Hand-over note after the visit to the toy importer

The customer sells pocket-money figures and wants a new one: a toy robot that shoots discs. He plans 200,000 a year.

**What the child does**
- The robot is for indoor play, on floors and tables. It stands on its own feet, and the child holds it by the body to shoot.
- Five discs go in at one loading, without tools. Each shot sends out one disc.
- Discs must not drop out when the toy is aimed down or turned over.
- From a table 0.7 m high, a disc should land at least 0.5 m away.
- One finger fires it, with no more than 4 N. There are no batteries.
- Head and arms can be posed and stay where they are put. Firing must not shift the pose.
- It should look like an armoured hero from every side, because the pack shows both front and back.

**Size and mass**
- 140 mm high, to match the figures it will stand beside.
- It goes into the customer's existing pack, which has 200 x 150 x 60 mm of room inside.
- At most 80 g with its discs.

**Safety**
- The toy standard is ISO 8124-1. Nothing that it shoots may fit the 31.7 mm small-parts cylinder, and a hard projectile may carry at most 0.08 J.
- Whatever a child can grip gets a 70 N pull, and no small part may come off.
- Expect 25 N from a rough hand on the firing control, and 25 N sideways on an arm.

**Who makes it**
A plastics toy moulder with a hand assembly line. His moulds can have two side-moving parts at most, and the line has no welding equipment.

## Design

**What the brief fixes**

The disc sets the scale. It must be wider than 31.7 mm, so I make it 33 mm across and 2.4 mm thick, in PP: π/4 x 33² x 2.4 mm³ at 0.9 g/cm³ is about 1.8 g. From a mouth 0.11 m above a 0.7 m table it falls for 0.41 s, so 0.5 m of flight needs 1.2 m/s. The worst handling loads are a 70 N pull on an arm, the head or the firing control, and 25 N from rough use.

**1. The discs go in the head**

A well for a 33 mm disc is 33.8 mm in bore and 36.4 mm over its walls. The chest is only about 28 mm deep, so discs that lie flat, or stand fore and aft, would make it a barrel. Discs that stand across it would have to pass between the shoulder pegs, whose inner ends are 30 mm apart. A round head of 53 mm takes the well easily, lets the stack fall by its own weight, and gives the robot a mouth to shoot from.

**2. Draw and let go**

A cocked spring with a trigger needs a latch and a second control, and can go off when dropped. Instead, one lever is drawn back 15 mm and released.

Its pivot sits in the left ear and its handle outside the right ear, 60 mm away. A pivot in the middle of the head would need 31 degrees and 21 mm of finger travel for the same stroke. Here 14.5 degrees is enough, and the drive pin, 39.5 mm from the pivot, moves the striker 9.9 mm.

**3. A spring that stays far below the energy limit**

An extension spring of 0.47 N/mm lies under the launcher floor. It is stretched 5.8 mm at rest and 11.7 mm drawn, so it pulls 2.7 to 5.5 N.
- Stored energy: (2.7 + 5.5)/2 x 5.9 mm = 24 mJ. Even if the disc took all of it, that is under a third of 80 mJ.
- Finger force: 5.5 N x 23.5/59.8 = 2.2 N, plus friction.

**4. One disc per shot**

The striker is a 2 mm plate with a pocket. At rest it carries the stack. After 8.4 mm of its stroke the pocket lets the lowest disc fall to the floor. On release the disc passes a gate 3.1 mm high: one disc is 2.4 mm and passes, two are 4.8 mm and can't.

Two springy jaws, 32.1 mm apart, stop a disc from sliding out when the toy is aimed down. I estimate that they hold 0.2 N, against a disc's weight of 0.018 N. Lever and striker are acetal, which slides well on ABS and lets the jaws flex.

**5. A hinged lid closes the well**

A loose cap would get lost. The lid turns on two pins that snap between lugs at the back of the crown. A hook clicks 0.5 mm under a ledge in the brow, and its 45 degree face lets go when the tab is lifted.

**6. Joints that hold by rubber**

If two ABS faces were pinched together, the grip would depend on screw torque and shrinkage. Dry O-rings give way instead.
- Neck: an 11 x 1.5 ring in a 13.3 mm seat is squeezed 23%, for about 47 N all round. 0.7 x 47 N x 5.5 mm = 0.18 N m. The finger turns the head with 2.3 N x 39 mm = 0.09 N m.
- Shoulders: a 7 x 1 ring in an 8.6 mm gland is squeezed 20%, for about 15 N. 0.7 x 15 N x 3.5 mm = 0.04 N m, while the weight of an arm held out level asks about 0.001 N m.

**7. A body in front and back halves**

A left-right split would run a seam through the chest armour. With a front-back split, the armour draws straight out of the mould, and one seam traps both shoulder pegs and the neck post.

One screw at 87.5 mm height, between neck and shoulders, closes the seam where the rings push it apart. At the bottom, each one-piece boot presses over a half-round stub of both shells and so holds them together. A barb on the front stub keeps the boot on.

The shoulder peg is 7 mm thick. With 70 N down at the cuff, 14.8 mm from its bearing, it sees 70 x 14.8/33.7 mm³ = 31 MPa, against roughly 40 MPa for ABS, before the notch at its sharp root is counted. The same pull outward is too much for it, as the check shows.

**8. Walls of 1.3 mm**

The toy weighs about 59 g without discs, nearly all of it wall. Walls of 1.8 mm would bring that to some 80 g before any disc is loaded.

**Making**

At 200,000 a year every plastic piece but the eye stickers is injection moulded, with 1.5 degrees of draft on the main faces and 0.6 on posts.
- ABS: two body shells, four arm shells, two boots, two head shells, lid and launcher floor.
- The boots need a split cavity, with a core through the open sole. The lower head shell needs two slides, for the groove of its neck post. That is the moulder's limit.
- The lid's hook is formed by a blade through the slot in its tab, so it needs no slide.
- Acetal: lever and striker. PP: discs, with edges rounded 0.8 mm.
- Eyes: die-cut PET stickers, 9.6 mm across, in sunk seats.
- Spring: 0.45 mm steel wire, coiled, zinc plated and baked.
- Bought: three 2.3 x 10 tapping screws, two 7 x 1 O-rings and one 11 x 1.5 O-ring.

There are no batteries, cables or hoses, and nothing is welded.

**Assembly, by hand**

1. Cement each pair of arm shells, which are located by pins, and stretch a ring over each peg.
2. Stretch the large ring over the neck post. Drop the lever on its post in the lower head shell and hook the spring over its two pegs.
3. Lay in the floor, which also keeps the hooks on, then the striker.
4. Put on the upper head shell, drive two screws from below and stick on the eyes.
5. Lay the front body shell face down. Lay in the head and both arms, put on the back shell and drive its screw.
6. Press on the boots.
7. Snap on the lid and pack the discs beside the robot.

The toy isn't meant to be opened again. A stuck disc is reached through the lid or the mouth.

**Check against the brief**

| Target | Verdict |
|---|---|
| 140 mm high | Met: 140 |
| Armoured hero from every side | Drawn with armour in front and a pack, grille and buckle behind; the buyer has yet to judge it |
| Stands on its own feet | Met by estimate: its weight lies within a few millimetres of the legs' axis, and the boots reach 18 mm back and 27 mm forward |
| Pack 200 x 150 x 60 mm | Met: about 86 wide and 54.5 deep; 59.4 deep with a disc waiting in the mouth, which leaves only 0.6 mm |
| 80 g | Met by estimate: 68 g with five discs |
| Five discs, one per shot | Capacity met: five discs are 12 mm high, the well is 21 mm deep above the striker, and the lid opens without tools; feeding to be tested |
| Discs stay in | To be tested; lid and jaws hold them |
| 0.5 m from a table | To be tested; about 2 m/s is expected, which gives 0.8 m |
| Finger force 4 N | Met by estimate: 2.3 N with friction |
| Poses hold, head stays put | Arms met by estimate: 0.04 N m against 0.001. Neck not shown: a new ring holds twice the finger's torque, but the seat's tolerance and the rubber's relaxation must be worked out |
| Small-parts cylinder | Met for the disc: 33 mm |
| 0.08 J | Met: 0.024 J stored |
| 25 N on the lever | To be tested: at the stem's own height it gives 25 x 12/11.7 mm³ = 26 MPa against the drawn stop, but at the handle's tip it also twists the stem, with 25 x 13/8.6 mm³ = 38 MPa of shear, about all that acetal bears. The stem must grow for this too |
| 25 N sideways on an arm | To be tested: at the fist's tip the peg sees 25 x 44/33.7 = 33 MPa, under ABS's 40, but the notch at its root and its seats must still be worked out |
| 70 N pull | Missed by sum for an arm pulled outward at the cuff, with 70 x 31.2/33.7 = 65 MPa in the peg (91 MPa at the fist's tip), and for the lever pulled back against its stop, with 70 x 12/11.7 = 72 MPa in the stem (pulled upward, 70 x 12/5.9 = 142 MPa), where acetal bears roughly 65. Peg and stem must grow before the toy is sold. To be tested on head, boots, lid and eye stickers |

Weak spots that I accept:
- The lid's hinge is a snap fit and will let go below 70 N. The lid is 40 mm across and no small part, but the test must show that its pins don't break off. That stays open; if one does, the pins must be made stronger.
- The stack feeds by weight, so the toy won't reload upside down.
- It can't be fired standing free. The finger tips it with 2.3 N x 111 mm = 255 N mm, while its 0.67 N on 45 mm boots resists with less than 30 N mm.

design.py (build123d, millimetres) builds the pieces and their assembly, and ends with product, the parts list, where each made piece names the folder of its shop programs. Its other words: bodies: what moves as one, the first standing still; joins: how the copies of a body hold; joints: a tree, each at 0 in the pose drawn; after: joints that move first; holds_by: the pair that keeps a setting, or hand, or load; stops: copies that meet at the end of a range; loops: pins that close a linkage; springs: their two ends; order: each copy with the way it comes from, and how far; show: about six seconds of the product at work; comes_out: pulls right out; along: threaded on before the wire is fixed; limbs: a latch, tab or flap that bends as part of its piece; yearly: how many are made in a year; spec: the ratings, loads, sizes and flows of such a product; tools: tool points with their payload. Part 1 of 2:

FILE: design.py
"""Disc-shooting toy robot, 140 mm high. It faces +y and its right hand is at +x.

Body, arm and boot pieces lie as in their moulds: x across, y up the figure, z out from the seam.
Head pieces stand upright, with the origin in the middle of the head's seam.
"""

import functools
import math

from build123d import *


# ---------------------------------------------------------------- mouldings and fasteners
WALL = 1.3
RIB, RIB_L = 1, 14
DRAFT, POST_DRAFT = 1.5, 0.6  # degrees
GROOVE_W, GROOVE_DEPTH = 0.55, 0.35
SOFT = 0.25  # radius on the edges of shallow ornament
PIN_D, PIN_L, PIN_LEAD, PIN_PLAY = 2, 3, 0.3, 0.1  # these pins only locate
SOCKET_POST_D, PIN_POST_D, SOCKET_DEPTH = 3.8, 3, 4
SCREW_D, SCREW_L, SCREW_HEAD_D, SCREW_HEAD_H = 2.3, 10, 4.4, 1.9  # pan-head tapping screw for plastics
PILOT_D, PILOT_DEPTH, CLEAR_D, BOSS_D = 1.9, 14, 2.5, 4.6
WELL_D = 4.7  # the screws lie at the bottom of wells
WELL_BOSS_D, SEAT_T = 7, 1.4

# ---------------------------------------------------------------- axes
SHOULDER_X, SHOULDER_H = 20, 83
NECK_H = 93.3
SEAM_H, HEAD_AHEAD = 114, 3
HEAD_TURN = 5
LEG_X, KNEE_H = 16.2, 36
PEG_D, PEG_HEAD_D, PEG_HEAD_T, PEG_SEAT_L, PEG_WALL, PEG_PLAY = 7, 9.4, 1.6, 3.3, 2.6, 0.2
NECK_D, NECK_FLANGE_D, NECK_FLANGE_T, NECK_SEAT_L, NECK_LAND = 11, 16, 1.1, 1.7, 0.8
END_PLAY = 0.1  # on each side
# The body's screw draws its boss and the seam shut. The seats then squeeze a dry NBR 70 O-ring on each peg by 20% (15 N all round)
# and one on the neck post by 23% (47 N): at a friction of 0.7 each shoulder holds 0.04 N m and the neck 0.18 N m.
SHOULDER_CORD, SHOULDER_GLAND_D, SHOULDER_GLAND_L = 1, 8.6, 1.3
NECK_CORD, NECK_SEAT_D = 1.5, 13.3
FACE_CONE = 2  # degrees by which turning faces fall away from their axis

# ---------------------------------------------------------------- body
# Rows: height, middle x, half width, depth in front, depth behind, fullness (2 is an ellipse).
CHEST = ((60, 0, 13, 10.5, 9, 2.4), (63.5, 0, 15, 12.5, 10, 2.5), (68, 0, 17.2, 14.8, 10.5, 2.6), (73.5, 0, 18.5, 16.4, 11, 2.7),
         (79, 0, 18.8, 16.8, 11, 2.7), (84, 0, 17.8, 15.6, 11, 2.5), (88, 0, 15.8, 13.7, 10.5, 2.3), (91, 0, 11.5, 10.5, 9, 2))
PELVIS = ((43.3, 0, 2.4, 1.4, 1.4, 2), (44.6, 0, 7.6, 5, 5, 2), (47, 0, 13.5, 8.4, 8.4, 2.2), (52, 0, 19, 11.2, 11, 2.3),
          (58, 0, 19, 12, 11.5, 2.3), (61, 0, 17.6, 11.5, 11, 2.3), (65.5, 0, 12.5, 9, 8.3, 2.3))
THIGH = ((35, LEG_X, 7, 7, 7, 2.4), (42, LEG_X, 7.1, 7.1, 7.1, 2.4), (47, 15.7, 7.4, 7.5, 7.5, 2.4), (52, 14, 7.6, 8, 8, 2.3),
         (56, 12.2, 7.2, 7.8, 7.8, 2.2), (60.5, 9.5, 5.6, 6.2, 6.2, 2))
BACK_FULLNESS = 2.4
# Outlines: x and height; those of the middle give their right half.
BRIEFS = ((8.2, 41), (9.2, 49.2), (15, 54.8), (18, 57.7), (23, 58.2), (23, 68))
THIGH_PLATE = ((26, 53.6), (20.5, 52.4), (18, 49.3), (15, 44.2), (12, 41), (6, 40.7), (6, 33), (19, 33), (18.9, 44.5), (20.7, 46.1), (26, 47.6))
BRIEFS_HEM, BRIEFS_HEM_RISE = ((7.8, 45.5), (8.3, 49.6), (17.5, 58.6), (21, 59), (21, 60.2), (17, 59.7), (7.1, 50.1), (6.6, 45.5)), 0.35
THIGH_PLATE_RISE = 0.5
INSEAM, INSEAM_W, INSEAM_RISE = ((6, 40), (12, 40), (12, 48), (6, 48)), 2.7, 0.3
CAPSULE_AT, CAPSULE_L, CAPSULE_W, CAPSULE_ANGLE = (21, 55.2), 10, 2.3, 33
STUB_D, STUB_L, STUB_WEB, STUB_LEAD, STUB_TIGHT = 12.6, 8, 1.2, 0.5, 0.08
SOCKET_L, TONGUE_W, TONGUE_SLIT, BARB = 6, 3.5, 1.1, 0.4  # a barbed tongue keeps each boot on
SHOULDER_STUB_R, SHOULDER_STUB_ROOT = 9, 9
COLLAR_R, COLLAR_ROOT = 12.5, 86
BODY_PINS = ((-10.5, 75), (10.5, 75), (0, 52), (-LEG_X, 41), (LEG_X, 41))
BODY_SCREW_H = 87.5
BODY_BOSS_Z = 8.2  # where the screw's two bosses meet

# Ornament of the chest and the belly
CHEST_PLATES = ((0, 88.5), (6.5, 87.7), (10.6, 85.9), (13.3, 82.9), (16.6, 80.1), (15, 77.4),
                (12.5, 78.9), (11.5, 81), (8.9, 83.6), (6.1, 84.8), (0, 85.5))
CHEST_PLATE_JOINTS = ((2, 86.9, -6), (6.2, 86.3, -16), (9.8, 84.8, -38), (12.4, 81.9, -48))  # x, height, lean
VISOR = ((0, 84), (5, 83.2), (10.3, 80.5), (10.7, 78.8), (15.9, 74.1), (15, 72.8), (10.4, 76.8))
VISOR_RISE = 1
VISOR_NOTCH = ((2, 79.7), (2.9, 76))
VISOR_LENS_H, VISOR_LENS = 84.4, (6.2, 2.4)
CHEST_FRAME = ((5, 72.4), (9.5, 73), (9.5, 77.5), (8.4, 77.5), (8.4, 74), (5, 73.5))
CHEST_WINDOW = ((8, 77.5), (8, 74.4))
CHEST_PIPE = ((5, 72.2), (8.8, 71), (12.6, 67.8), (11.8, 66.8), (8.2, 69.7), (5, 70.9))
PIPE_RISE, PIPE_END_AT, PIPE_END_D = 0.65, (12.4, 67.2), 2.5
CHEST_BOX_H, CHEST_BOX, CHEST_BOX_RISE = 72, (12, 4.7), 0.9
CHEST_BARS, CHEST_BAR, CHEST_BAR_PITCH, CHEST_BAR_RISE = 4, (2.9, 1.3), 2.4, 1.4
VENTS, VENT, VENT_ARC_H, VENT_ARC_R, VENT_STEP = 7, (1.9, 1.1), 56.6, 11, 11
BELLY_H, BELLY = 61, (8.6, 4.3)
SHIELD = ((0, 60.6), (5, 60.9), (9, 61.8), (7.8, 55.6), (4, 50.6), (0, 49.2))
SHIELD_RISE = 0.5
HEART = ((0, 58.8), (3.6, 59.9), (5.5, 57), (1.8, 52.2))
HEART_RISE, HEART_BORDER, HEART_BORDER_RISE = 1.5, 0.6, 0.95

# Back pack, grille and buckle
PACK_W, PACK_BOTTOM, PACK_TOP, PACK_DEPTH, PACK_R, PACK_EDGE = 31.2, 68.2, 91.6, 18.8, 43, 0.7
PACK_LINE, PACK_LINE_W = ((0, 84), (7.3, 84.3), (9.8, 86.8), (16.5, 87.3)), 0.8
GRILLE_H, GRILLE, GRILLE_RIM, GRILLE_RISE = 68.8, (9.5, 8.3), 1.2, 0.8
GRILLE_RIBS, GRILLE_RIB_W, GRILLE_PITCH = 7, 0.85, 1.85
STRAP_W, STRAP_Z = 8, 12.4
BUCKLE = ((6.9, 64.7), (6.9, 61.2), (4, 58.6))
BUCKLE_Z, BUCKLE_RIM, BUCKLE_SUNK = 13.3, 1, 0.6

# ---------------------------------------------------------------- arm, from the middle of its shoulder face
BALL_AT, BALL_R = (6.8, 0.5), 9.6
RING_R, RING_BEAD = 8.9, 1.1
RING_X = RING_BEAD + 0.4
PAD_EDGE = ((15.1, 3), (13.4, -2.2), (1.7, -1.6))
PAD_EDGE_START, PAD_BEAD, PAD_BEAD_SUNK = 27, 1.1, 0.35  # degrees above the axis where it crosses the seam
UPPER_ARM = ((-20, 12.9, 5.1, 5.1, 5.1, 2), (-14, 12.2, 5.5, 5.5, 5.5, 2), (-10, 11.5, 6, 6, 6, 2), (-4, 10.3, 6.8, 7, 7, 2),
             (1, 10.3, 6.5, 6.5, 6.5, 2.6), (3.5, 10.3, 6.2, 4.9, 4.9, 3), (5, 10.3, 5.5, 2.8, 2.8, 2.8))
FOREARM = ((-43.5, 14.3, 4.7, 3.6, 3.6, 2), (-39, 13.6, 6.8, 6.8, 6.8, 2), (-35, 13.5, 7.4, 7.4, 7.4, 2), (-31, 13.5, 7, 7, 7, 2),
           (-25, 13.3, 5.9, 5.9, 5.9, 2), (-18, 12.8, 5, 5, 5, 2))
ELBOW_AT, ELBOW_R, ELBOW_BEAD = (12.9, -18.7), 5, 1
CUFF = ((3, -30.6), (8.5, -31.4), (11, -33), (14.3, -38.4), (17.3, -41), (18.2, -42.8), (24, -42.8), (24, -15), (3, -15))
CUFF_OVALS = ((-31.2, 7.3, 4.6, 0.9), (-32.5, 3.6, 3, 2))  # height, half length, half width, rise
FIST = ((-44.3, 12, 1.6, 1.5, 1.5, 2.4), (-43.3, 11.8, 3.9, 3.7, 3.7, 2.6), (-41.5, 11.5, 5.3, 4.9, 4.9, 2.8), (-39.3, 11.7, 5.6, 5.3, 5.3, 2.8),
        (-37, 12.9, 4.8, 5.3, 5.3, 2.8), (-33, 13, 4.8, 5.2, 5.2, 2.8), (-28, 13, 4.5, 4.6, 4.6, 2.4))
FINGERS = ((4, -38.4), (12, -38.4), (16.5, -41), (16.5, -47), (4, -47))
FINGER_W, FINGER_RISE = 2.6, 0.4
THUMB = ((8.8, -30), (8.7, -36.8), (8, -39.8), (11.2, -40.4), (11.9, -37), (11.9, -30))
THUMB_RISE, THUMB_JOINT = 1, -36.8
PEG_RIB, ARMPIT_RIB, ARMPIT_Y = 2.4, 1.6, -7.2  # a rib behind the peg, and a bulkhead where the arm turns down
ARM_PINS = (BALL_AT, (12.6, -16), (13.4, -31))

# ---------------------------------------------------------------- boot, its outer side at +x
BOOT_SHAFT = ((6.5, 0, 11.5, 16.2, 15.2, 2.3), (11, 0, 11.1, 15.4, 14, 2.3), (16, 0, 9.9, 13.4, 11.5, 2.3), (22, 0, 8.5, 10.4, 9, 2.3),
              (28, 0, 8.1, 8.8, 8.2, 2.3), (32, 0, 8.2, 8.7, 8.2, 2.3), (37, 0, 8.7, 9, 8.7, 2.3))
FOOT = ((-1, 0, 11.1, 26.6, 18.2, 3.6), (4.5, 0, 10.8, 25.6, 17.2, 3.3), (7, 0, 10.5, 23.8, 16, 2.8), (9, 0, 10.2, 20.7, 14.3, 2.4),
        (11, 0, 9.8, 17, 12.7, 2.2), (15, 0, 8.8, 11, 10, 2))
BOOT_ROOM = ((-2, 0, 9.9, 25.4, 17, 3.6), (4.5, 0, 9.5, 24.1, 15.8, 3.3), (7, 0, 9.2, 21.8, 14.5, 2.8), (9, 0, 8.9, 18.2, 12.7, 2.4),
             (12, 0, 8.6, 12.8, 10.7, 2.2), (16, 0, 8.2, 10.9, 9.5, 2.2), (22, 0, 7.2, 8.9, 7.6, 2.2), (KNEE_H - SOCKET_L, 0, 6.6, 7.2, 6.7, 2.2))
HEM = ((-19, 14), (-14.4, 11.7), (-9, 8.5), (-4, 7.5), (0, 7.3), (4, 7.6), (9.5, 9.5), (14.6, 13.4), (19, 17))  # depth, height
HEM_LIP_FRONT = ((0, 15.5), (5, 14.6), (8.3, 12), (10, 7.4))
HEM_LIP_BACK = ((0, 13.5), (5, 12.6), (8.2, 10.3), (9.8, 7.2))
HEM_LIP_RISE = 0.4
SHIN_PLATE = ((0, 30.8), (5, 30.2), (5.2, 27.5), (4.4, 24.4), (6.6, 22.4), (5.4, 13.9), (0, 15))
SHIN_MARGIN, SHIN_RISE = 0.7, 0.3  # on the front
ANKLE_OVALS = ((15.8, 6.5, 6.2, 0.55), (15.7, 4.6, 3.8, 1))
ANKLE_LINE = ((8.9, 17), (7, 13.2))
INSTEP = ((5.5, 0, 8.3, 22.6, 6, 2.5), (8.4, 0, 8.5, 22.3, 6, 2.5), (10.2, 0, 8.4, 20.6, 6, 2.5), (11.8, 0, 7.8, 16.8, 6, 2.4), (14, 0, 6.5, 10, 6, 2.2))
INSTEP_BAND, INSTEP_BAND_RISE = (8, 17), 0.4  # half width, depth
BOOT_RIM = 0.4
TOE_CAP, TOE_CAP_RISE = ((8.8, 4.8), (8.8, -3)), 0.6
HEEL_RIDGE, HEEL_RIDGE_RISE = ((0, 7.8), (5, 7.2), (8.6, 4.4), (4.6, 5.8), (0, 6.2)), 0.35

# ---------------------------------------------------------------- head
HEAD_R, CHEEK_ANGLE = 26.5, 38.5  # a sphere that runs out in a cone toward each ear
EAR_RING_R, EAR_RING_X, EAR_CAP_R, EAR_CAP_X, EAR_EDGE = 15.8, 25.9, 12.4, 28.7, 1.5
DECK_Z, CHIN_EDGE = 19.6, 3
PANEL_RISE, PANEL_X, PANEL_BOTTOM, PANEL_ARC = 0.5, 18.3, -8.5, 72
BUMP_W, BUMP_EDGE = 26, 1
BUMP_TOP, BUMP_TOP_BEND = ((28, 0), (27.7, 5.8), (23.5, 11.5)), 1.5  # radius, distance from the seam
BUMP_BOTTOM, BUMP_BOTTOM_BEND = ((28, 0), (27.6, 4.5), (25.6, 8.9)), 15
EYE_TURN, EYE_LIFT, EYE_D, EYE_SEAT_D, EYE_SUNK, EYE_T = 27.5, 14.5, 9.6, 10.4, 0.65, 0.15
MOUTH_W, MOUTH_H = 37, 4.2
SCREW_X, RIGHT_SCREW_Y, LEFT_SCREW_Y = 21.2, 8, -9.7
HEAD_SCREWS = ((SCREW_X, RIGHT_SCREW_Y), (-SCREW_X, LEFT_SCREW_Y))
FLOOR_PEGS = ((1, -19), (-9, 17))
HEAD_PINS = ((-21.3, 14), (16.8, -18.1), (-16.8, -18.1))
HINGE_Y, HINGE_Z = -20.4, 18.5
HINGE_PIN_D, HINGE_PLAY, HINGE_SNAP = 2.4, 0.2, 1  # the pins snap into the lugs
LUG_GAP, LUG_W, LUG_R, LUG_EDGE, LUG_ROOT, LUG_LEDGE_Z = 11.8, 4.3, 2.8, 0.8, 9, 15.3
HINGE_WALL_Y, LUG_LEAD = -17.5, 1.2
LEAF_T, KNUCKLE_R = 1.5, 2.3
LEAF_FREE, LEAF_SLIT = 9.5, 1.1  # slits free each leaf so far from its pin that the snap strains it by only 2.5%
LEAF_ROOT = ((4, -2.8), (8, -1.6), (18, 5.6), (18, 6.5), (8, 4.8), (3.9, 3.3), (1.8, KNUCKLE_R))  # ahead of and above the hinge
SADDLE_W, SADDLE_L, SADDLE_PLAY = 1.6, 1.1, 0.15  # a saddle under each knuckle keeps the pins up in their seats
LID_OPEN = 185  # the heels of the leaves then lie on the saddles' steps
LID_TOP, LID_DOME_R, LID_DOME_Y, LID_GAP = 26, 35, -1, 0.05
LID_FRONT_Y, LID_EDGE = 21.8, 0.6
LID_REAR = ((18.6, -5.8), (16.3, -7.6), (10.5, -15.8), (0, -17.2))
LID_PANELS_Y, LID_PANELS, LID_PANELS_W, LID_PANELS_END = 1.3, (13.8, 16.5), 5.3, -4
LID_PANEL_JOINTS = (-75, -48, -25, -8, 8, 25, 48, 75)  # degrees from the front
TAB_W, TAB_L, TAB_T, TAB_Y, TAB_Z, TAB_SLOT_W, TAB_BAR = 11.6, 7, 1.8, 24.9, 14.6, 7.6, 1.4  # over the eyes
TAB_EDGE = 0.45
TAB_WEB_Y, TAB_WEB_L, TAB_WEB_ANGLE = 23, 3, 33  # a web on each of the tab's arms rises into the dome
# A hook under the tab's slot clicks 0.5 mm under a ledge in the brow. It bends with 2.5 N, and its 45 degree face lets go at about 5 N.
CATCH_W, CATCH_T, CATCH_BARB, CATCH_BARB_Z, CATCH_TIP_Z = 5, 1, 0.7, 7.8, 6.2
CATCH_ROOT = ((21.3, 17), (17.8, 19.9), (14, 21.8), (14, 21.2), (17.5, 19), (20.65, 16.3))  # a pad under the dome
BROW_W, BROW_Y, BROW_Z = 8, 24, 13.8  # a lip under the tab hides the hook's window
CATCH_TIP_T, CATCH_LEAD = 0.5, 15  # the window's front wall leans out by so many degrees, past the path of the tip

# ---------------------------------------------------------------- launcher
# The hand is the only supply: the toy has no cell, motor, board or cable. The lever swings on a post in the left ear, under the floor,
# and its pin moves the striker. Drawn back, the striker's pocket lies under the magazine, and the stack drops by one disc.
# The spring then pulls with 5.5 N, falling to 2.7 N at the stop; its 24 mJ throw the disc at about 2 m/s.
# The finger pulls 2.3 N over 15 mm, which is 0.09 N m about the neck: half of what the neck holds.
DISCS, DISC_D, DISC_T, DISC_EDGE = 5, 33, 2.4, 0.8  # wider than the 31.7 mm small-parts cylinder of ISO 8124-1
TRACK_Z, FLOOR_R = -3.8, 24.3
MAGAZINE_Y, MAGAZINE_D, GATE_H = 2, 33.8, 3.1
SLIDE_PLAY = 0.2
PIVOT, HUB_D, SWING = (-20.5, -2), 6.6, 14.5
DRIVE_AT, DRIVE_D, DRIVE_H = (19, -1), 3.4, 1.7
ARM_T, ARM_TOP, ARM_SHELF, ARM_RAMP_X, ARM_BACK = 2.5, -5.7, -0.6, 11, -4.5
RISER_X, BUMPER_X, BUMPER_Y, FLOOR_NOTCH_X = 22.2, (17, 22.5), 4.2, 13.3  # the bumper lands on the right screw's boss
RISER_R = 1.3  # in both inside corners of the riser, which the handle bends at every shot
FLARE_BACK_X, FLARE_FRONT_X = 23.2, 27  # the arm narrows to the stem here, away from those corners
HANDLE_X, HANDLE_Y, HANDLE_D, HANDLE_COLLAR_D, STEM_W, STEM_T = 39.3, 0.4, 5.5, 6.6, 5.2, 2.6
HANDLE_BELOW, HANDLE_STEP, HANDLE_ABOVE, HANDLE_TIP_D = 8.2, 6.7, 14.5, 3.4
STRIKER_T, STRIKER_BACK, STRIKER_CORNER = 2, -10.5, 13
FORK_X, FORK_BACK = 20.2, -5
POCKET_R, OVER_TRAVEL = 17.4, 1  # drawn, the pocket clears the magazine's bore by 0.5 mm, and by 1.5 mm at the back
# Two jaws close 0.9 mm in front of the disc and hold it with 0.2 N, ten times its weight. It bursts through them when the striker stops dead;
# let forward slowly, it waits in the mouth, and the next pull takes it back.
JAW_T, JAW_ROOT, JAW_GAP = 1, 6.8, 32.1
RUNNER_X, RUNNER_W, RUNNER_H, RUNNER_Y, RUNNER_PLAY = 9, 3, 1.6, (-9.5, 18.5), 0.15
SPRING_OD, SPRING_WIRE, SPRING_COILS, SPRING_FREE, SPRING_FITTED = 4, 0.45, 20, 15.7, 21.5  # 0.47 N/mm
SPRING_X, SPRING_Y, HOOK_PEG_D = 3, -1, 2.6  # both pegs end in the floor, which keeps the hooks on


def swung(x, y, angle=SWING):
    """Where a point of the lever lies when it is drawn."""
    at = Vector(x - PIVOT[0], y - PIVOT[1]).rotate(Axis.Z, -angle)
    return at.X + PIVOT[0], at.Y + PIVOT[1]


STROKE = DRIVE_AT[1] - swung(*DRIVE_AT)[1]  # of the striker
POCKET_Y = MAGAZINE_Y + STROKE
JAW_TIP = ((JAW_GAP + JAW_T) / 2, POCKET_Y + math.sqrt((POCKET_R + JAW_T / 2) ** 2 - ((JAW_GAP + JAW_T) / 2) ** 2))
STRUCK_Y = POCKET_Y - OVER_TRAVEL - POCKET_R + DISC_D / 2  # where the striker leaves a disc
WAITING_Y = JAW_TIP[1] - math.sqrt(((DISC_D + JAW_T) / 2) ** 2 - JAW_TIP[0] ** 2)  # where the jaws stop it
CATCH_LEDGE_Z = CATCH_BARB_Z + CATCH_BARB - SLIDE_PLAY + LID_GAP
LEAF_X = LUG_GAP / 2 - END_PLAY - LEAF_T / 2
MAGAZINE_FOOT = TRACK_Z + STRIKER_T + SLIDE_PLAY
MAGAZINE_RIB_AT = math.degrees(math.asin((RIGHT_SCREW_Y - MAGAZINE_Y) / (MAGAZINE_D / 2 + WALL)))  # where the right screw's rib meets it
HOOK_AT = (HOOK_PEG_D + SPRING_WIRE) / 2 + 0.05  # from the spring's end to the peg in its hook
ANCHOR_Y = SPRING_Y + SPRING_FITTED - 2 * HOOK_AT
SPRING_Z = (ARM_TOP - WALL) / 2
NECK_Z = NECK_H - SEAM_H
BASE = (Align.CENTER, Align.CENTER, Align.MIN)
FRONT, BACK = 1, -1
FAR = 60
GENTLE = 32  # an outline flows through a corner that turns by fewer degrees


# ================================================================ shapes that the pieces share
def slope(degrees):
    return math.tan(math.radians(degrees))


def both_sides(half):
    """A symmetric outline from its right half."""
    return [*half, *((-x, y) for x, y in reversed(half) if x)]


def even(rows, count=16):
    """Rows at even steps, on curves that pass through the given ones without overshooting."""
    steps = [math.hypot(b[0] - a[0], max(abs(v - u) for u, v in zip(a[1:5], b[1:5]))) for a, b in zip(rows, rows[1:])]
    rates = [[(v - u) / h for u, v in zip(a, b)] for a, b, h in zip(rows, rows[1:], steps)]
    slopes = [rates[0], *([2 * p * q / (p + q) if p * q > 0 else 0 for p, q in zip(a, b)] for a, b in zip(rates, rates[1:])), rates[-1]]
    out = []
    for i in range(count):
        s, k = i * sum(steps) / (count - 1), 0
        while k < len(steps) - 1 and s > steps[k]:
            s, k = s - steps[k], k + 1
        t, h = s / steps[k], steps[k]
        out.append([(1 + 2 * t) * (1 - t) ** 2 * a + t * (1 - t) ** 2 * h * p + t * t * (3 - 2 * t) * b + t * t * (t - 1) * h * q
                    for a, b, p, q in zip(rows[k], rows[k + 1], slopes[k], slopes[k + 1])])
    return out


def grown(rows, rise):
    """Height, left, right, front, back and fullness of the surface that stands rise above the rows'."""
    rims = [(y, half - x, half + x, front, back, n) for y, x, half, front, back, n in even(rows)]
    out = []
    for k, rim in enumerate(rims):
        a, b = rims[max(k - 1, 0)], rims[min(k + 1, len(rims) - 1)]
        flares = [(b[i] - a[i]) / (b[0] - a[0]) for i in range(1, 5)]
        lift = -rise * math.sin(math.atan((flares[2] + flares[3]) / 2))
        left, right, front, back = (r + f * lift + rise * math.hypot(1, f) for r, f in zip(rim[1:5], flares))
        out.append((rim[0] + lift, -left, right, front, back, rim[5]))
    return out


def arch(y, x0, x1, depth, n):
    """Half a section, from x1 over depth to x0; it leans in from the seam by the draft."""
    middle, half, lean, step = (x0 + x1) / 2, (x1 - x0) / 2, slope(DRAFT) * abs(depth), math.pi / 12
    points = []
    for k in range(13):
        c, s = math.cos(k * step), math.sin(k * step) * (k < 12)
        r = (abs(c) ** n + s ** n) ** (-1 / n)
        points.append(Vector(middle + (half - lean * r * s) * r * c, y, depth * r * s))
    ends = [Vector(-lean, 0, way * depth) * step for way in (1, -1)]
    return Edge.make_spline(points, ends, parameters=list(range(13)), scale=False)


@functools.cache
def half_body(rows, side, rise=0):
    """The front or back half of a sculpted body, lying on its seam."""
    arches = [arch(y, x0, x1, front, n) if side == FRONT else arch(y, x0, x1, back, min(n, BACK_FULLNESS))
              for y, x0, x1, front, back, n in grown(rows, rise)]
    skin = Shell.make_loft([Wire([a]) for a in arches]).face()
    rims = skin.edges().sort_by(lambda e: e.center().Z)
    chords = [Edge.make_line(e @ 0, e @ 1) for e in rims[2:]]
    caps = [Face(Wire([e, chord])) for e, chord in zip(rims[2:], chords)]
    return Solid(Shell([skin, *caps, Face(Wire([*rims[:2], *chords]))])).fix()


@functools.cache
def whole_body(rows, rise=0):
    """A sculpted body, front and back in one."""
    return Solid.make_loft([Wire([arch(y, x0, x1, front, n), arch(y, x0, x1, -back, min(n, BACK_FULLNESS))])
                            for y, x0, x1, front, back, n in grown(rows, rise)])


def outline(points, corner=0, inset=0):
    """A face inside the points by inset. Its corners are rounded, as far as their sides have room."""
    points = [Vector(p) for p in points]
    if sum(a.cross(b).Z for a, b in zip(points, points[1:] + points[:1])) < 0:
        points.reverse()
    corners = lambda ps: zip(ps[-1:] + ps[:-1], ps, ps[1:] + ps[:1])
    inward = lambda a, b: Vector(0, 0, 1).cross(b - a).normalized()
    points = [p + (inward(a, p) + inward(p, b)) * (inset / (1 + inward(a, p).dot(inward(p, b)))) for a, p, b in corners(points)]
    with BuildSketch() as sketch:
        with BuildLine():
            if corner:
                bends = []
                for a, p, b in corners(points):
                    turn = (p - a).get_angle(b - p)
                    run = min(corner * slope(turn / 2) if turn > GENTLE else FAR, 0.45 * (p - a).length, 0.45 * (b - p).length)
                    bends.append(TangentArc(p + (a - p).normalized() * run, p + (b - p).normalized() * run, tangent=p - a))
                for a, b in zip(bends, bends[1:] + bends[:1]):
                    Line(a @ 1, b @ 0)
            else:
                Polyline(*points, close=True)
        make_face()
    return sketch.sketch


def slab(face, depth=FAR / 2, lean=0, edge=0):
    """A face raised along z; its sides lean in by so many degrees, and edge rounds its top."""
    with BuildPart() as part:
        extrude(face, depth, dir=(0, 0, 1))
        if lean:
            draft(part.faces().sort_by(Axis.Z)[1:-1], Plane.XY.offset(face.center().Z), lean)
        if edge:
            fillet(part.faces().sort_by(Axis.Z)[-1].edges(), edge)
    return part.part


def relief(body, cutter, edge=0):
    """The share of a body that lies in the cutter; edge rounds the rim of its skin."""
    with BuildPart() as part:
        add(body)
        add(cutter, mode=Mode.INTERSECT)
        if edge:
            skins = [f for f in part.faces() if f.geom_type in (GeomType.BSPLINE, GeomType.SPHERE) or f.normal_at().Z > 0.9]
            fillet([e for f in skins for e in f.edges() if e.center().Z > 0.01], edge)
    return part.part


def sunk(face, body, edge=0):
    """A cutter that sinks a face down to the body; edge rounds the rim of its floor."""
    with BuildPart() as part:
        extrude(face, FAR / 2, dir=(0, 0, 1))
        add(body, mode=Mode.SUBTRACT)
        if edge:
            fillet([e for f in part.faces() if f.normal_at().Z < -0.1 for e in f.edges()], edge)
    return part.part


def side_oval(y, half_length, half_width):
    """A cutter for an oval on a limb's outer side."""
    with BuildPart() as part:
        with BuildSketch(Plane.YZ.offset(5)):
            with Locations((y, 0)):
                Ellipse(half_length, half_width)
        extrude(amount=FAR / 2)
    return part.part


def turned(points, axis, arc=360):
    """A profile on the XY plane, revolved; half a turn lies above the seam."""
    with BuildPart() as part:
        with BuildSketch():
            Polygon(*points, align=None)
        revolve(axis=axis, revolution_arc=arc)
    return part.part


def upright(points):
    """A profile of radius and height, revolved about z."""
    with BuildPart() as part:
        with BuildSketch(Plane.XZ):
            Polygon(*points, align=None)
        revolve(axis=Axis.Z)
    return part.part


def taper(d, z0, z1, lean=POST_DRAFT):
    """A post or cored hole, d across at z0, that widens toward z1."""
    return upright([(0, z0), (d / 2, z0), (d / 2 + abs(z1 - z0) * slope(lean), z1), (0, z1)])


def rib(height, length=RIB_L, t=RIB):
    """A rib that stands on the seam and runs toward +x."""
    return slab(outline([(0, -t / 2), (length, -t / 2), (length, t / 2), (0, t / 2)]), height, -POST_DRAFT)


def pilot(z):
    """A tapping screw's blind hole, from its lead-in at z upward."""
    r, end = PILOT_D / 2, z + PILOT_DEPTH
    return upright([(0, z), (r + PIN_LEAD, z), (r, z + PIN_LEAD), (r - PILOT_DEPTH * slope(POST_DRAFT), end), (0, end)])


def pin(d=PIN_D - PIN_PLAY, length=PIN_L):
    """A pin under the seam, with its lead-in."""
    return upright([(0, 0), (d / 2, 0), (d / 2, PIN_LEAD - length), (d / 2 - PIN_LEAD, -length), (0, -length)])


def socket():
    """A pin's hole above the seam, with its lead-in."""
    r = PIN_D / 2
    return upright([(0, 0), (r + PIN_LEAD / 2, 0), (r, PIN_LEAD), (r, PIN_L - PIN_LEAD / 2), (r - 0.1, SOCKET_DEPTH), (0, SOCKET_DEPTH)])


# ================================================================ body
ALONG_HEIGHT = Axis((0, 0, 0), (0, -1, 0))


def shoulder_stub(inset=0):
    r, x = SHOULDER_STUB_R - inset, SHOULDER_X - (PEG_SEAT_L if inset else 0)
    fall = (r - PEG_D / 2) * slope(FACE_CONE)
    profile = [(SHOULDER_STUB_ROOT, 0), (x, 0), (x, PEG_D / 2), (x - fall, r), (SHOULDER_STUB_ROOT, r + fall)]
    return Pos(0, SHOULDER_H) * turned(profile, Axis.X, 180)


def collar(inset=0):
    r, top, land = COLLAR_R - inset, NECK_H - (NECK_SEAT_L if inset else 0), NECK_SEAT_D / 2 + NECK_LAND
    fall = (r - land) * slope(FACE_CONE)
    return turned([(0, COLLAR_ROOT - r / 2), (r, COLLAR_ROOT), (r, top - fall), (land, top), (0, top)], ALONG_HEIGHT, 180)


def knee_stub(inset=0):
    """Half a round stub, which is pressed into one of the boot's two sockets."""
    r, end = (STUB_D + STUB_TIGHT) / 2 - inset, KNEE_H - STUB_L + inset
    with BuildPart() as part:
        add(turned([(0, end - r * slope(DRAFT)), (r - STUB_LEAD / 2, end), (r, end + STUB_LEAD), (r, KNEE_H + 2), (0, KNEE_H + 3)], ALONG_HEIGHT, 180))
        if not inset:
            with Locations((0, KNEE_H)):
                Box(FAR, FAR, STUB_WEB - STUB_TIGHT, align=(Align.CENTER, Align.MAX, Align.CENTER), mode=Mode.SUBTRACT)
    return Pos(LEG_X, 0) * part.part


def tongue_barbs():
    """The barbs on the front stubs, which catch under the boots' sockets."""
    r, ledge = STUB_D / 2, KNEE_H - SOCKET_L - END_PLAY
    with BuildPart() as part:
        add(turned([(r - 0.6, ledge), (r + BARB, ledge), (r + BARB, ledge - 0.5), (r - 0.6, KNEE_H - STUB_L)], ALONG_HEIGHT, 180))
        Box(TONGUE_W + TONGUE_SLIT, 2 * FAR, FAR, mode=Mode.INTERSECT)
    return [Pos(x, 0) * part.part for x in (-LEG_X, LEG_X)]


def tongue_slits():
    """What frees a tongue in each front stub: a slit on either side, and the end wall under it."""
    with BuildPart() as part:
        with BuildSketch(Plane.XZ.offset(SOFT - KNEE_H)):
            Rectangle(TONGUE_W + 2 * TONGUE_SLIT, 2 * STUB_D)
            Rectangle(TONGUE_W, 2 * STUB_D, mode=Mode.SUBTRACT)
            Circle(STUB_D / 2 - WALL + 0.1)
            Rectangle(TONGUE_W + 2 * TONGUE_SLIT, 2 * STUB_D, mode=Mode.INTERSECT)
        extrude(amount=STUB_L + 1)
    return [Pos(x, 0) * part.part for x in (-LEG_X, LEG_X)]


def above_knee(inset=0):
    with BuildSketch() as sketch:
        with Locations((0, KNEE_H + inset)):
            Rectangle(FAR, FAR, align=(Align.CENTER, Align.MIN))
    return slab(sketch.sketch, lean=DRAFT)


def thigh(side):
    with BuildSketch() as capsule:
        with Locations(CAPSULE_AT):
            SlotOverall(CAPSULE_L, CAPSULE_W, rotation=CAPSULE_ANGLE)
            SlotOverall(CAPSULE_L - 2 * GROOVE_W, CAPSULE_W - 2 * GROOVE_W, rotation=CAPSULE_ANGLE, mode=Mode.SUBTRACT)
    with BuildPart() as part:
        add(half_body(THIGH, side))
        add(sunk(capsule.sketch, half_body(THIGH, side, -GROOVE_DEPTH)), mode=Mode.SUBTRACT)
        add(relief(half_body(THIGH, side, THIGH_PLATE_RISE), slab(outline(THIGH_PLATE, 1.5), 12, DRAFT), 0.3))
        add(relief(half_body(THIGH, side, INSEAM_RISE), slab(outline(INSEAM), INSEAM_W)))
        add(above_knee(), mode=Mode.INTERSECT)
        add(knee_stub())
    return part.part


def limb_roots(side, inset=0):
    """Both shoulder stubs and both thighs, or the room in them."""
    with BuildPart() as part:
        if inset:
            add(relief(half_body(THIGH, side, -inset), above_knee(inset)))
            add(knee_stub(inset))
        else:
            add(thigh(side))
        add(shoulder_stub(inset))
        mirror(about=Plane.YZ)
    return part.part


def pelvis(side, inset=0):
    return relief(half_body(PELVIS, side, -inset), slab(outline(both_sides(BRIEFS), 1, inset), 15, DRAFT), 0 if inset else 0.5)


def chest_recesses():
    """The bed of the row of plates, the window under the visor, the belly and the vents."""
    with BuildSketch() as beds:
        add(outline(both_sides(CHEST_PLATES), 0.8))
        add(outline(both_sides(CHEST_WINDOW), 0.5))
        with Locations((0, BELLY_H)):
            Ellipse(*BELLY)
    with BuildSketch() as vents:
        with Locations((0, VENT_ARC_H)):
            with PolarLocations(VENT_ARC_R, VENTS, 90 - VENT_STEP * (VENTS - 1) / 2, VENT_STEP * VENTS, rotate=False):
                SlotOverall(*VENT, rotation=90)
    floor = half_body(CHEST, FRONT, -GROOVE_DEPTH)
    return [sunk(beds.sketch, floor), sunk(vents.sketch, floor, SOFT)]


def chest_ornaments():
    """Plates, visor, pipes and barred box; shield, heart and rolled hems on the pelvis."""
    with BuildSketch() as plates:
        add(outline(both_sides(CHEST_PLATES), 0.6, GROOVE_W * 0.8))
        for x, y, lean in CHEST_PLATE_JOINTS:
            with Locations(Location((x, y), lean), Location((-x, y), -lean)):
                Rectangle(GROOVE_W * 0.8, 5, mode=Mode.SUBTRACT)
    with BuildSketch() as marks:
        add(outline(both_sides(VISOR_NOTCH), 0.5))
        with Locations((0, VISOR_LENS_H)):
            Ellipse(*VISOR_LENS)
    with BuildPart() as visor:
        add(relief(half_body(CHEST, FRONT, VISOR_RISE), slab(outline(both_sides(VISOR), 0.6)), 0.4))
        add(sunk(marks.sketch, half_body(CHEST, FRONT, VISOR_RISE - GROOVE_DEPTH), SOFT), mode=Mode.SUBTRACT)
    with BuildSketch() as pipes:
        add(outline(CHEST_FRAME, 0.45))
        add(outline(CHEST_PIPE, 0.6))
        with Locations(PIPE_END_AT):
            Circle(PIPE_END_D / 2)
        fillet([v for v in pipes.vertices() if abs(math.dist((v.X, v.Y), PIPE_END_AT) - PIPE_END_D / 2) < 0.01 and v.X < PIPE_END_AT[0]], 0.6)
        mirror(about=Plane.YZ)
    with BuildSketch() as box:
        with Locations((0, CHEST_BOX_H)):
            RectangleRounded(*CHEST_BOX, 0.5)
    with BuildSketch() as bars:
        with Locations((0, CHEST_BOX_H)):
            with GridLocations(CHEST_BAR_PITCH, 0, CHEST_BARS, 1):
                SlotOverall(*CHEST_BAR, rotation=90)
    hem = relief(half_body(PELVIS, FRONT, BRIEFS_HEM_RISE), slab(outline(BRIEFS_HEM, 0.5)), 0.3)
    return [relief(half_body(CHEST, FRONT), slab(plates.sketch), SOFT),
            visor.part,
            relief(half_body(CHEST, FRONT, PIPE_RISE), slab(pipes.sketch), 0.3),
            relief(half_body(CHEST, FRONT, CHEST_BOX_RISE), slab(box.sketch), 0.3),
            relief(half_body(CHEST, FRONT, CHEST_BAR_RISE), slab(bars.sketch), 0.35),
            relief(half_body(PELVIS, FRONT, SHIELD_RISE), slab(outline(both_sides(SHIELD), 0.8)), 0.35),
            relief(half_body(PELVIS, FRONT, HEART_BORDER_RISE), slab(outline(both_sides(HEART), 0.8, -HEART_BORDER / 2)), 0.35),
            relief(half_body(PELVIS, FRONT, HEART_RISE), slab(outline(both_sides(HEART), 0.6, HEART_BORDER)), 0.4),
            hem, hem.mirror(Plane.YZ)]


def pack_face(rise=0):
    """The cylinder that gives the back pack its curve."""
    return Solid.make_cylinder(PACK_R + rise, FAR, Plane((0, PACK_TOP - FAR / 2, PACK_DEPTH - PACK_R), x_dir=(0, 0, -1), z_dir=(0, 1, 0)))


def pack(inset=0):
    with BuildPart() as part:
        with BuildSketch():
            with Locations((0, (PACK_BOTTOM + PACK_TOP) / 2)):
                RectangleRounded(PACK_W - 2 * inset, PACK_TOP - PACK_BOTTOM - 2 * inset, 1.5)
        extrude(amount=PACK_DEPTH + 2, taper=DRAFT)
        add(pack_face(-inset), mode=Mode.INTERSECT)
        if not inset:
            fillet(part.faces().sort_by(Axis.Z)[-1].edges(), PACK_EDGE)
    return part.part


def back_pack():
    """The pack with its panel line and grille, and the strap and buckle under it."""
    upper = [(-x, y) for x, y in PACK_LINE[:0:-1]] + list(PACK_LINE)
    line = outline(upper + [(x, y - PACK_LINE_W) for x, y in reversed(upper)], 0.8)
    with BuildSketch() as grille:
        with Locations((0, GRILLE_H)):
            Ellipse(*GRILLE)
        split(bisect_by=Plane.XZ.offset(-GRILLE_H - 0.2), keep=Keep.BOTTOM)
    with BuildSketch() as slots:
        with Locations((0, GRILLE_H)):
            Ellipse(*(r - GRILLE_RIM for r in GRILLE))
            with GridLocations(GRILLE_PITCH, 0, GRILLE_RIBS, 1):
                Rectangle(GRILLE_RIB_W, FAR, mode=Mode.SUBTRACT)
        split(bisect_by=Plane.XZ.offset(-GRILLE_H - GRILLE_RIM), keep=Keep.BOTTOM)
    strap = ((STRAP_W / 2, PACK_BOTTOM + 2), (STRAP_W / 2, BUCKLE[1][1]))
    with BuildPart() as part:
        add(pack())
        add(relief(pack_face(GRILLE_RISE), slab(grille.sketch), 0.45))
        add(sunk(line, pack_face(-GROOVE_DEPTH), SOFT), mode=Mode.SUBTRACT)
        add(sunk(slots.sketch, pack_face(-GROOVE_DEPTH), 0.35), mode=Mode.SUBTRACT)
        add(slab(outline(both_sides(strap)), STRAP_Z, DRAFT, 0.5))
        add(slab(outline(both_sides(BUCKLE), 0.8), BUCKLE_Z, DRAFT, 0.3))
        with BuildSketch(Plane.XY.offset(BUCKLE_Z)):
            add(outline(both_sides(BUCKLE), 0, BUCKLE_RIM))
            Rectangle(BUCKLE_RIM * 0.7, 3 * FAR, mode=Mode.SUBTRACT)
        extrude(amount=-BUCKLE_SUNK, taper=35, mode=Mode.SUBTRACT)
    return part.part


def body_room(side):
    """The inside of a body shell, less its posts and its screw boss."""
    with BuildPart() as room:
        add(half_body(CHEST, side, -WALL))
        add(pelvis(side, WALL))
        add(limb_roots(side, WALL))
        add(collar(WALL))
        if side == BACK:
            add(pack(WALL))
            with BuildSketch(Plane.XY.offset(BODY_BOSS_Z)) as boss:
                with Locations((0, BODY_SCREW_H + WELL_BOSS_D / 2)):
                    SlotOverall(2 * WELL_BOSS_D, WELL_BOSS_D, rotation=90)
            extrude(amount=PACK_DEPTH, taper=-POST_DRAFT, mode=Mode.SUBTRACT)
        else:
            with Locations((0, BODY_SCREW_H)):
                add(taper(BOSS_D, -BODY_BOSS_Z, PACK_DEPTH), mode=Mode.SUBTRACT)
        with Locations(*BODY_PINS):
            add(taper(SOCKET_POST_D if side == FRONT else PIN_POST_D, 0, PACK_DEPTH), mode=Mode.SUBTRACT)
    return room.part


def seats():
    """The half-round seats of the shoulder pegs, each with a gland for its O-ring, and the seat of the neck's O-ring."""
    r, gland_r = (PEG_D + PEG_PLAY) / 2, SHOULDER_GLAND_D / 2
    inside, gland, outside = SHOULDER_X - PEG_SEAT_L - 1, SHOULDER_X - SHOULDER_GLAND_L, SHOULDER_X + 1
    with BuildPart() as part:
        with Locations((0, SHOULDER_H)):
            add(turned([(inside, 0), (inside, r), (gland, r), (gland, gland_r), (outside, gland_r), (outside, 0)], Axis.X))
        mirror(about=Plane.YZ)
        with Locations((0, NECK_H - NECK_SEAT_L / 2)):
            Cylinder(NECK_SEAT_D / 2, NECK_SEAT_L + 1, rotation=(90, 0, 0))
    return part.part


def trunk(side):
    """Chest, pelvis, thighs, shoulder stubs and collar."""
    with BuildPart() as part:
        add(half_body(CHEST, side))
        if side == FRONT:
            add(chest_recesses(), mode=Mode.SUBTRACT)
        add([pelvis(side), limb_roots(side), collar()])
    return part.part


def make_body_front():
    with BuildPart() as holes:
        add(seats())
        with Locations((0, BODY_SCREW_H)):
            add(pilot(-BODY_BOSS_Z))
        add(tongue_slits())
        with Locations(*BODY_PINS):
            add(socket())
    with BuildPart() as part:
        add([trunk(FRONT), *chest_ornaments(), *tongue_barbs()])
        add(body_room(FRONT), mode=Mode.SUBTRACT)
        with Locations((0, BODY_SCREW_H)):
            add(taper(BOSS_D, -BODY_BOSS_Z, 0))
        add(holes.part, mode=Mode.SUBTRACT)
    return part.part


def make_body_back():
    with BuildPart() as holes:
        add(seats())
        with Locations((0, BODY_SCREW_H)):
            add(taper(WELL_D, BODY_BOSS_Z + SEAT_T, PACK_DEPTH + 1))
            Cylinder(CLEAR_D / 2, PACK_DEPTH, align=BASE)
    with BuildPart() as part:
        add([trunk(BACK), back_pack()])
        add(body_room(BACK), mode=Mode.SUBTRACT)
        add(holes.part, mode=Mode.SUBTRACT)
        with Locations(*BODY_PINS):
            add(pin())
    return part.part


# ================================================================ arms
def shoulder(inset=0):
    """The ball, and the drum whose face turns against the body."""
    x, r = END_PLAY + (PEG_WALL if inset else 0), RING_R - inset + 0.1
    with BuildPart() as part:
        with BuildSketch():
            with Locations(BALL_AT):
                Circle(BALL_R - inset)
            with Locations((x + 0.8, BALL_AT[1])):
                Rectangle(FAR, FAR, align=Align.MIN, mode=Mode.INTERSECT)
        revolve(axis=Axis((*BALL_AT, 0), (1, 0, 0)), revolution_arc=180)
        with BuildSketch():
            Polygon((x, 0), (BALL_AT[0], 0), (BALL_AT[0], r - 0.3), (x + (r - PEG_D / 2) * slope(FACE_CONE), r), (x, PEG_D / 2), align=None)
            if not inset:
                with Locations((RING_X, RING_R)):
                    Circle(RING_BEAD)
        revolve(axis=Axis.X, revolution_arc=180)
    return part.part


def pad_edge():
    """The rolled edge of the shoulder pad: arcs on the ball, from the seam to the ring."""
    r, start = BALL_R - PAD_BEAD_SUNK, math.radians(PAD_EDGE_START)
    out, way = Vector(math.cos(start), math.sin(start)), Vector(0, 0, 1)
    at = Vector(BALL_AT) + out * r
    with BuildPart() as part:
        with BuildSketch(Plane(at, x_dir=-out, z_dir=way)):
            Circle(PAD_BEAD)
        with BuildLine():
            for point in PAD_EDGE:
                arc = TangentArc(at, (*point, math.sqrt(r * r - math.dist(point, BALL_AT) ** 2)), tangent=way)
                at, way = arc @ 1, arc % 1
        sweep()
    return part.part


def fist(side):
    """The middle fingers stand proud of the outer ones; the thumb lies in front."""
    with BuildPart() as part:
        add(half_body(FIST, FRONT))
        add(relief(half_body(FIST, FRONT, FINGER_RISE), slab(outline(FINGERS), FINGER_W)))
        if side == FRONT:
            add(relief(half_body(FIST, FRONT, THUMB_RISE), slab(outline(THUMB, 1.2)), 0.5))
            joint = outline([(x, THUMB_JOINT + y) for x, y in ((8, 0), (12.5, 0), (12.5, GROOVE_W), (8, GROOVE_W))])
            add(sunk(joint, half_body(FIST, FRONT, THUMB_RISE - GROOVE_DEPTH)), mode=Mode.SUBTRACT)
    return part.part


def forearm(inset=0):
    return relief(half_body(FOREARM, FRONT, -inset), slab(outline(CUFF, 0.8, inset), 12, DRAFT), 0 if inset else 0.3)


@functools.cache
def arm_shell(side):
    """Half an arm that reaches toward +x. The front half has the thumb and the sockets."""
    with BuildPart() as room:
        add(shoulder(WALL))
        add(half_body(UPPER_ARM, FRONT, -WALL))
        add(forearm(WALL))
        add(half_body(FIST, FRONT, -WALL))
        with Locations(*ARM_PINS):
            add(taper(SOCKET_POST_D if side == FRONT else PIN_POST_D, 0, BALL_R), mode=Mode.SUBTRACT)
        with Locations(Location(BALL_AT, 180)):
            add(rib(BALL_R, BALL_R, PEG_RIB), mode=Mode.SUBTRACT)
        with Locations((0, ARMPIT_Y)):
            add(rib(BALL_R, 2 * BALL_R, ARMPIT_RIB), mode=Mode.SUBTRACT)
    with BuildPart() as part:
        add(shoulder())
        add(half_body(UPPER_ARM, FRONT))
        add(pad_edge())
        add(forearm())
        for y, half_length, half_width, rise in CUFF_OVALS:
            add(relief(half_body(FOREARM, FRONT, rise), Pos(ELBOW_AT[0] - 4, 0) * side_oval(y, half_length, half_width), 0.5))
        with BuildSketch():
            with Locations((ELBOW_AT[0] + ELBOW_R, ELBOW_AT[1])):
                Circle(ELBOW_BEAD)
        revolve(axis=Axis((*ELBOW_AT, 0), (0, -1, 0)), revolution_arc=180)
        add(fist(side))
        neck, head = -PEG_SEAT_L - END_PLAY, -PEG_SEAT_L - END_PLAY - PEG_HEAD_T
        r = PEG_D / 2
        add(turned([(WALL / 2, 0), (WALL / 2, r), (neck, r), (neck - 0.15, PEG_HEAD_D / 2), (head + 0.2, PEG_HEAD_D / 2), (head, PEG_D / 4), (head, 0)], Axis.X, 180))
        add(room.part, mode=Mode.SUBTRACT)
        with Locations(*ARM_PINS):
            if side == FRONT:
                add(socket(), mode=Mode.SUBTRACT)
            else:
                add(pin())
    return part.part


def make_left_arm_front():
    return arm_shell(FRONT)


def make_right_arm_front():
    return mirror(arm_shell(FRONT), Plane.YZ)


def make_right_arm_back():
    return arm_shell(BACK)


def make_left_arm_back():
    return mirror(arm_shell(BACK), Plane.YZ)


# ================================================================ boots
def above_hem():
    with BuildPart() as part:
        with BuildSketch(Plane.ZY):
            with BuildLine():
                hem = Spline(*HEM)
                Polyline(hem @ 1, (HEM[-1][0], FAR), (HEM[0][0], FAR), hem @ 0)
            make_face()
        extrude(amount=FAR / 2, both=True)
    return part.part

@functools.cache
def make_left_boot():
    (x0, y0), (x1, y1) = ANKLE_LINE
    ankle_line = outline([(x0, y0), (x0 + GROOVE_W, y0), (x1 + GROOVE_W, y1), (x1, y1)])
    with BuildPart() as shaft:
        add(whole_body(BOOT_SHAFT))
        bed = half_body(BOOT_SHAFT, FRONT, -GROOVE_DEPTH)
        add([sunk(outline(both_sides(SHIN_PLATE), 1.2), bed, SOFT), sunk(ankle_line, bed)], mode=Mode.SUBTRACT)
        add(relief(half_body(BOOT_SHAFT, FRONT, SHIN_RISE), slab(outline(both_sides(SHIN_PLATE), 0.8, SHIN_MARGIN)), 0.5))
        add(relief(half_body(BOOT_SHAFT, FRONT, HEM_LIP_RISE), slab(outline(both_sides(HEM_LIP_FRONT), 0.5)), 0.35))
        add(relief(half_body(BOOT_SHAFT, BACK, HEM_LIP_RISE), slab(outline(both_sides(HEM_LIP_BACK), 0.5)), 0.35).mirror(Plane.XY))
        for y, half_length, half_width, rise in ANKLE_OVALS:
            half = relief(half_body(BOOT_SHAFT, FRONT, rise), side_oval(y, half_length, half_width), 0.3)
            add(half + half.mirror(Plane.XY))
        add(above_hem(), mode=Mode.INTERSECT)
    with BuildPart() as band:
        with BuildSketch(Plane.XZ):
            Ellipse(*INSTEP_BAND)
        extrude(amount=-KNEE_H)
    with BuildPart() as part:
        add(whole_body(FOOT))
        add(half_body(INSTEP, FRONT))
        add(relief(half_body(INSTEP, FRONT, INSTEP_BAND_RISE), band.part))
        add(relief(half_body(FOOT, FRONT, TOE_CAP_RISE), slab(outline(both_sides(TOE_CAP), 2))))
        add(relief(half_body(FOOT, BACK, HEEL_RIDGE_RISE), slab(outline(both_sides(HEEL_RIDGE), 0.4)), SOFT).mirror(Plane.XY))
        add(shaft.part)
        Box(FAR, KNEE_H, FAR, align=(Align.CENTER, Align.MIN, Align.CENTER), mode=Mode.INTERSECT)
        chamfer(part.faces().sort_by(Axis.Y)[-1].edges(), BOOT_RIM)
        add(whole_body(BOOT_ROOM), mode=Mode.SUBTRACT)
        with BuildSketch(Plane.XZ.offset(-KNEE_H)):
            Circle(STUB_D / 2)
            Rectangle(FAR, STUB_WEB, mode=Mode.SUBTRACT)
        extrude(amount=KNEE_H / 2, mode=Mode.SUBTRACT)
        chamfer([e for w in part.faces().sort_by(Axis.Y)[-1].inner_wires() for e in w.edges()], PIN_LEAD)
    return part.part


def make_right_boot():
    return mirror(make_left_boot(), Plane.YZ)


# ================================================================ head
def skull(inset=0):
    """The sphere with its stepped ears, revolved about x from the front."""
    r, a = HEAD_R - inset, math.radians(CHEEK_ANGLE)
    cheek = (r * math.sin(a), r * math.cos(a))
    ring_r, cap_r, ring_x, cap_x = EAR_RING_R - inset, EAR_CAP_R - inset, EAR_RING_X - inset, EAR_CAP_X - inset
    root = cheek[0] + (cheek[1] - ring_r) / math.tan(a)
    ring, cap = (ring_x - (ring_r - cap_r) * slope(2 * FACE_CONE), ring_r), (cap_x - cap_r * slope(FACE_CONE), cap_r)
    steps = [cheek, (root, ring_r), ring, (ring_x, cap_r), cap]
    with BuildPart() as part:
        with BuildSketch() as profile:
            with BuildLine():
                for way in (-1, 1):
                    Polyline(*((way * x, y) for x, y in steps))
                    TangentArc((way * cap_x, 0), (way * cap[0], cap[1]), tangent=(0, 1))
                Line((-cap_x, 0), (cap_x, 0))
                ThreePointArc(cheek, (0, r), (-cheek[0], cheek[1]))
            make_face()
            if not inset:
                fillet([v for v in profile.vertices() if any(math.dist((abs(v.X), v.Y), p) < 0.01 for p in (ring, cap))], EAR_EDGE)
        revolve(axis=Axis.X, revolution_arc=180)
    return part.part


def back_panel(start, arc):
    """The raised panel on the back of the head, over an arc that begins start degrees from the front."""
    r = HEAD_R + PANEL_RISE
    edge = (PANEL_X, math.sqrt(r * r - PANEL_X ** 2))
    with BuildPart() as part:
        with BuildSketch(Plane.XY.rotated((start, 0, 0))):
            with BuildLine():
                Polyline(*both_sides([edge, (PANEL_X + 1, edge[1] - 2), (PANEL_X, EAR_CAP_R)]))
                ThreePointArc(edge, (0, r), (-edge[0], edge[1]))
            make_face()
        revolve(axis=Axis.X, revolution_arc=arc)
    return part.part


def bump(profile, bend, inset=0):
    """The block on the back of the head, above the seam."""
    rim = [(r - inset, z - inset * (z > 0) / 2) for r, z in profile]
    with BuildPart() as part:
        with BuildSketch(Plane.XZ) as section:
            Polygon((0, 0), *rim, (0, rim[-1][1]), align=None)
            fillet(section.vertices().sort_by(Axis.X)[-2], bend)
        revolve(axis=Axis.Z)
        with BuildSketch():
            Rectangle(BUMP_W - 2 * inset, FAR, align=(Align.CENTER, Align.MAX))
        extrude(amount=HEAD_R, taper=2 * DRAFT, mode=Mode.INTERSECT)
        if not inset:
            sides = part.faces().sort_by(Axis.X)
            fillet([e for f in (sides[0], sides[-1]) for e in f.edges() if e.center().Y < -HEAD_R / 2 and e.center().Z > 0.01 and e.geom_type != GeomType.LINE], BUMP_EDGE)
    return part.part


@functools.cache
def crown():
    """The upper head's skin, which the lid is fitted to."""
    with BuildPart() as part:
        add(skull())
        add(back_panel(180 - PANEL_ARC, PANEL_ARC))
        split(bisect_by=Plane.XY.offset(DECK_Z), keep=Keep.BOTTOM)
    return part.part


def eye_places(sunk_by):
    """Planes on the face, their z pointing out of it."""
    return [Rot(0, 0, way * EYE_TURN) * Rot(EYE_LIFT - 90, 0, 0) * Pos(0, 0, HEAD_R - sunk_by) for way in (-1, 1)]


def hinge_profile(r):
    """A shape that is round about the lid's hinge and widens downward."""
    lean, drop = math.radians(DRAFT), HINGE_Z - LUG_ROOT
    top = (r * math.cos(lean), r * math.sin(lean))
    with BuildPart() as part:
        with BuildSketch(Plane.YZ):
            with BuildLine(Location((HINGE_Y, HINGE_Z))):
                Polyline(*both_sides([top, (top[0] + (drop + top[1]) * slope(DRAFT), -drop)]))
                ThreePointArc(top, (0, r), (-top[0], top[1]))
            make_face()
        extrude(amount=HEAD_R)
    return part.part


def lug_pair(r, x0, x1, edge=0):
    """Two hinge shapes with drafted sides, x0 to x1 from the middle at the hinge."""
    grow = (HINGE_Z - LUG_ROOT) * slope(DRAFT)
    with BuildPart() as part:
        with BuildSketch(Plane.XY.offset(LUG_ROOT)):
            with Locations(((x0 + x1) / 2, HINGE_Y)):
                Rectangle(x1 - x0 + 2 * grow, FAR / 2)
        extrude(amount=HEAD_R - LUG_ROOT, taper=DRAFT)
        add(hinge_profile(r), mode=Mode.INTERSECT)
        if edge:
            fillet(part.faces().sort_by(Axis.X)[-1].edges().sort_by(Axis.Z)[1:], edge)
        mirror(about=Plane.YZ)
    return part.part


def hinge_pockets():
    """The pins' seats, cored into the lugs from inside the head."""
    return lug_pair((HINGE_PIN_D + HINGE_PLAY) / 2, LUG_GAP / 2 - 0.3, LUG_GAP / 2 + LUG_W - WALL)


def leaf_slots(wall=0):
    """The slots in the crown that the lid's two leaves lie in, or the block that they are cut from."""
    back, front = HINGE_WALL_Y - 1, HINGE_Y + LEAF_FREE
    with BuildPart() as part:
        with BuildSketch(Plane.XY.offset(LUG_LEDGE_Z - wall)):
            with Locations((0, back)):
                Rectangle(2 * (LEAF_X + SLIDE_PLAY + wall) + LEAF_T, front - back, align=(Align.CENTER, Align.MIN))
                if not wall:
                    Rectangle(2 * LEAF_X - LEAF_T - HINGE_SNAP, FAR, mode=Mode.SUBTRACT)
        extrude(amount=HEAD_R - HINGE_Z, taper=-DRAFT)
    return part.part


def hinge_recess():
    """The recess between the lugs, with the leaves' slots."""
    with BuildPart() as part:
        with BuildSketch(Plane.YZ):
            Polygon((-FAR, LUG_LEDGE_Z), (HINGE_WALL_Y - 0.3, LUG_LEDGE_Z), (HINGE_WALL_Y + 0.3, HEAD_R), (-FAR, HEAD_R), align=None)
        extrude(amount=LUG_GAP / 2 + 1, both=True)
        add(leaf_slots())
    return part.part


def lugs():
    """Their inner edges slant at the top, to lead the lid's pins in. At the foot of each lies a saddle, with a step behind it."""
    top, lead = HINGE_Z + LUG_R, HINGE_SNAP + END_PLAY
    steps = ((HINGE_Y - LUG_R, LUG_LEDGE_Z), (HINGE_Y - SADDLE_L / 2, HINGE_Z - KNUCKLE_R - SADDLE_PLAY))
    with BuildPart() as part:
        add(lug_pair(LUG_R, LUG_GAP / 2, LUG_GAP / 2 + LUG_W, LUG_EDGE))
        with BuildSketch(Plane.XZ):
            Polygon(*both_sides([(LUG_GAP / 2 - lead, top - 2 * LUG_LEAD), (LUG_GAP / 2 + 2 * lead, top + LUG_LEAD)]), align=None)
        extrude(amount=FAR, mode=Mode.SUBTRACT)
        for back, z in steps:
            with BuildSketch(Plane.XY.offset(z)):
                with Locations((LUG_GAP / 2, back), (-LUG_GAP / 2, back)):
                    Rectangle(2 * SADDLE_W, HINGE_Y + SADDLE_L / 2 - back, align=(Align.CENTER, Align.MIN))
            extrude(amount=LUG_ROOT - z, taper=-POST_DRAFT)
    return part.part
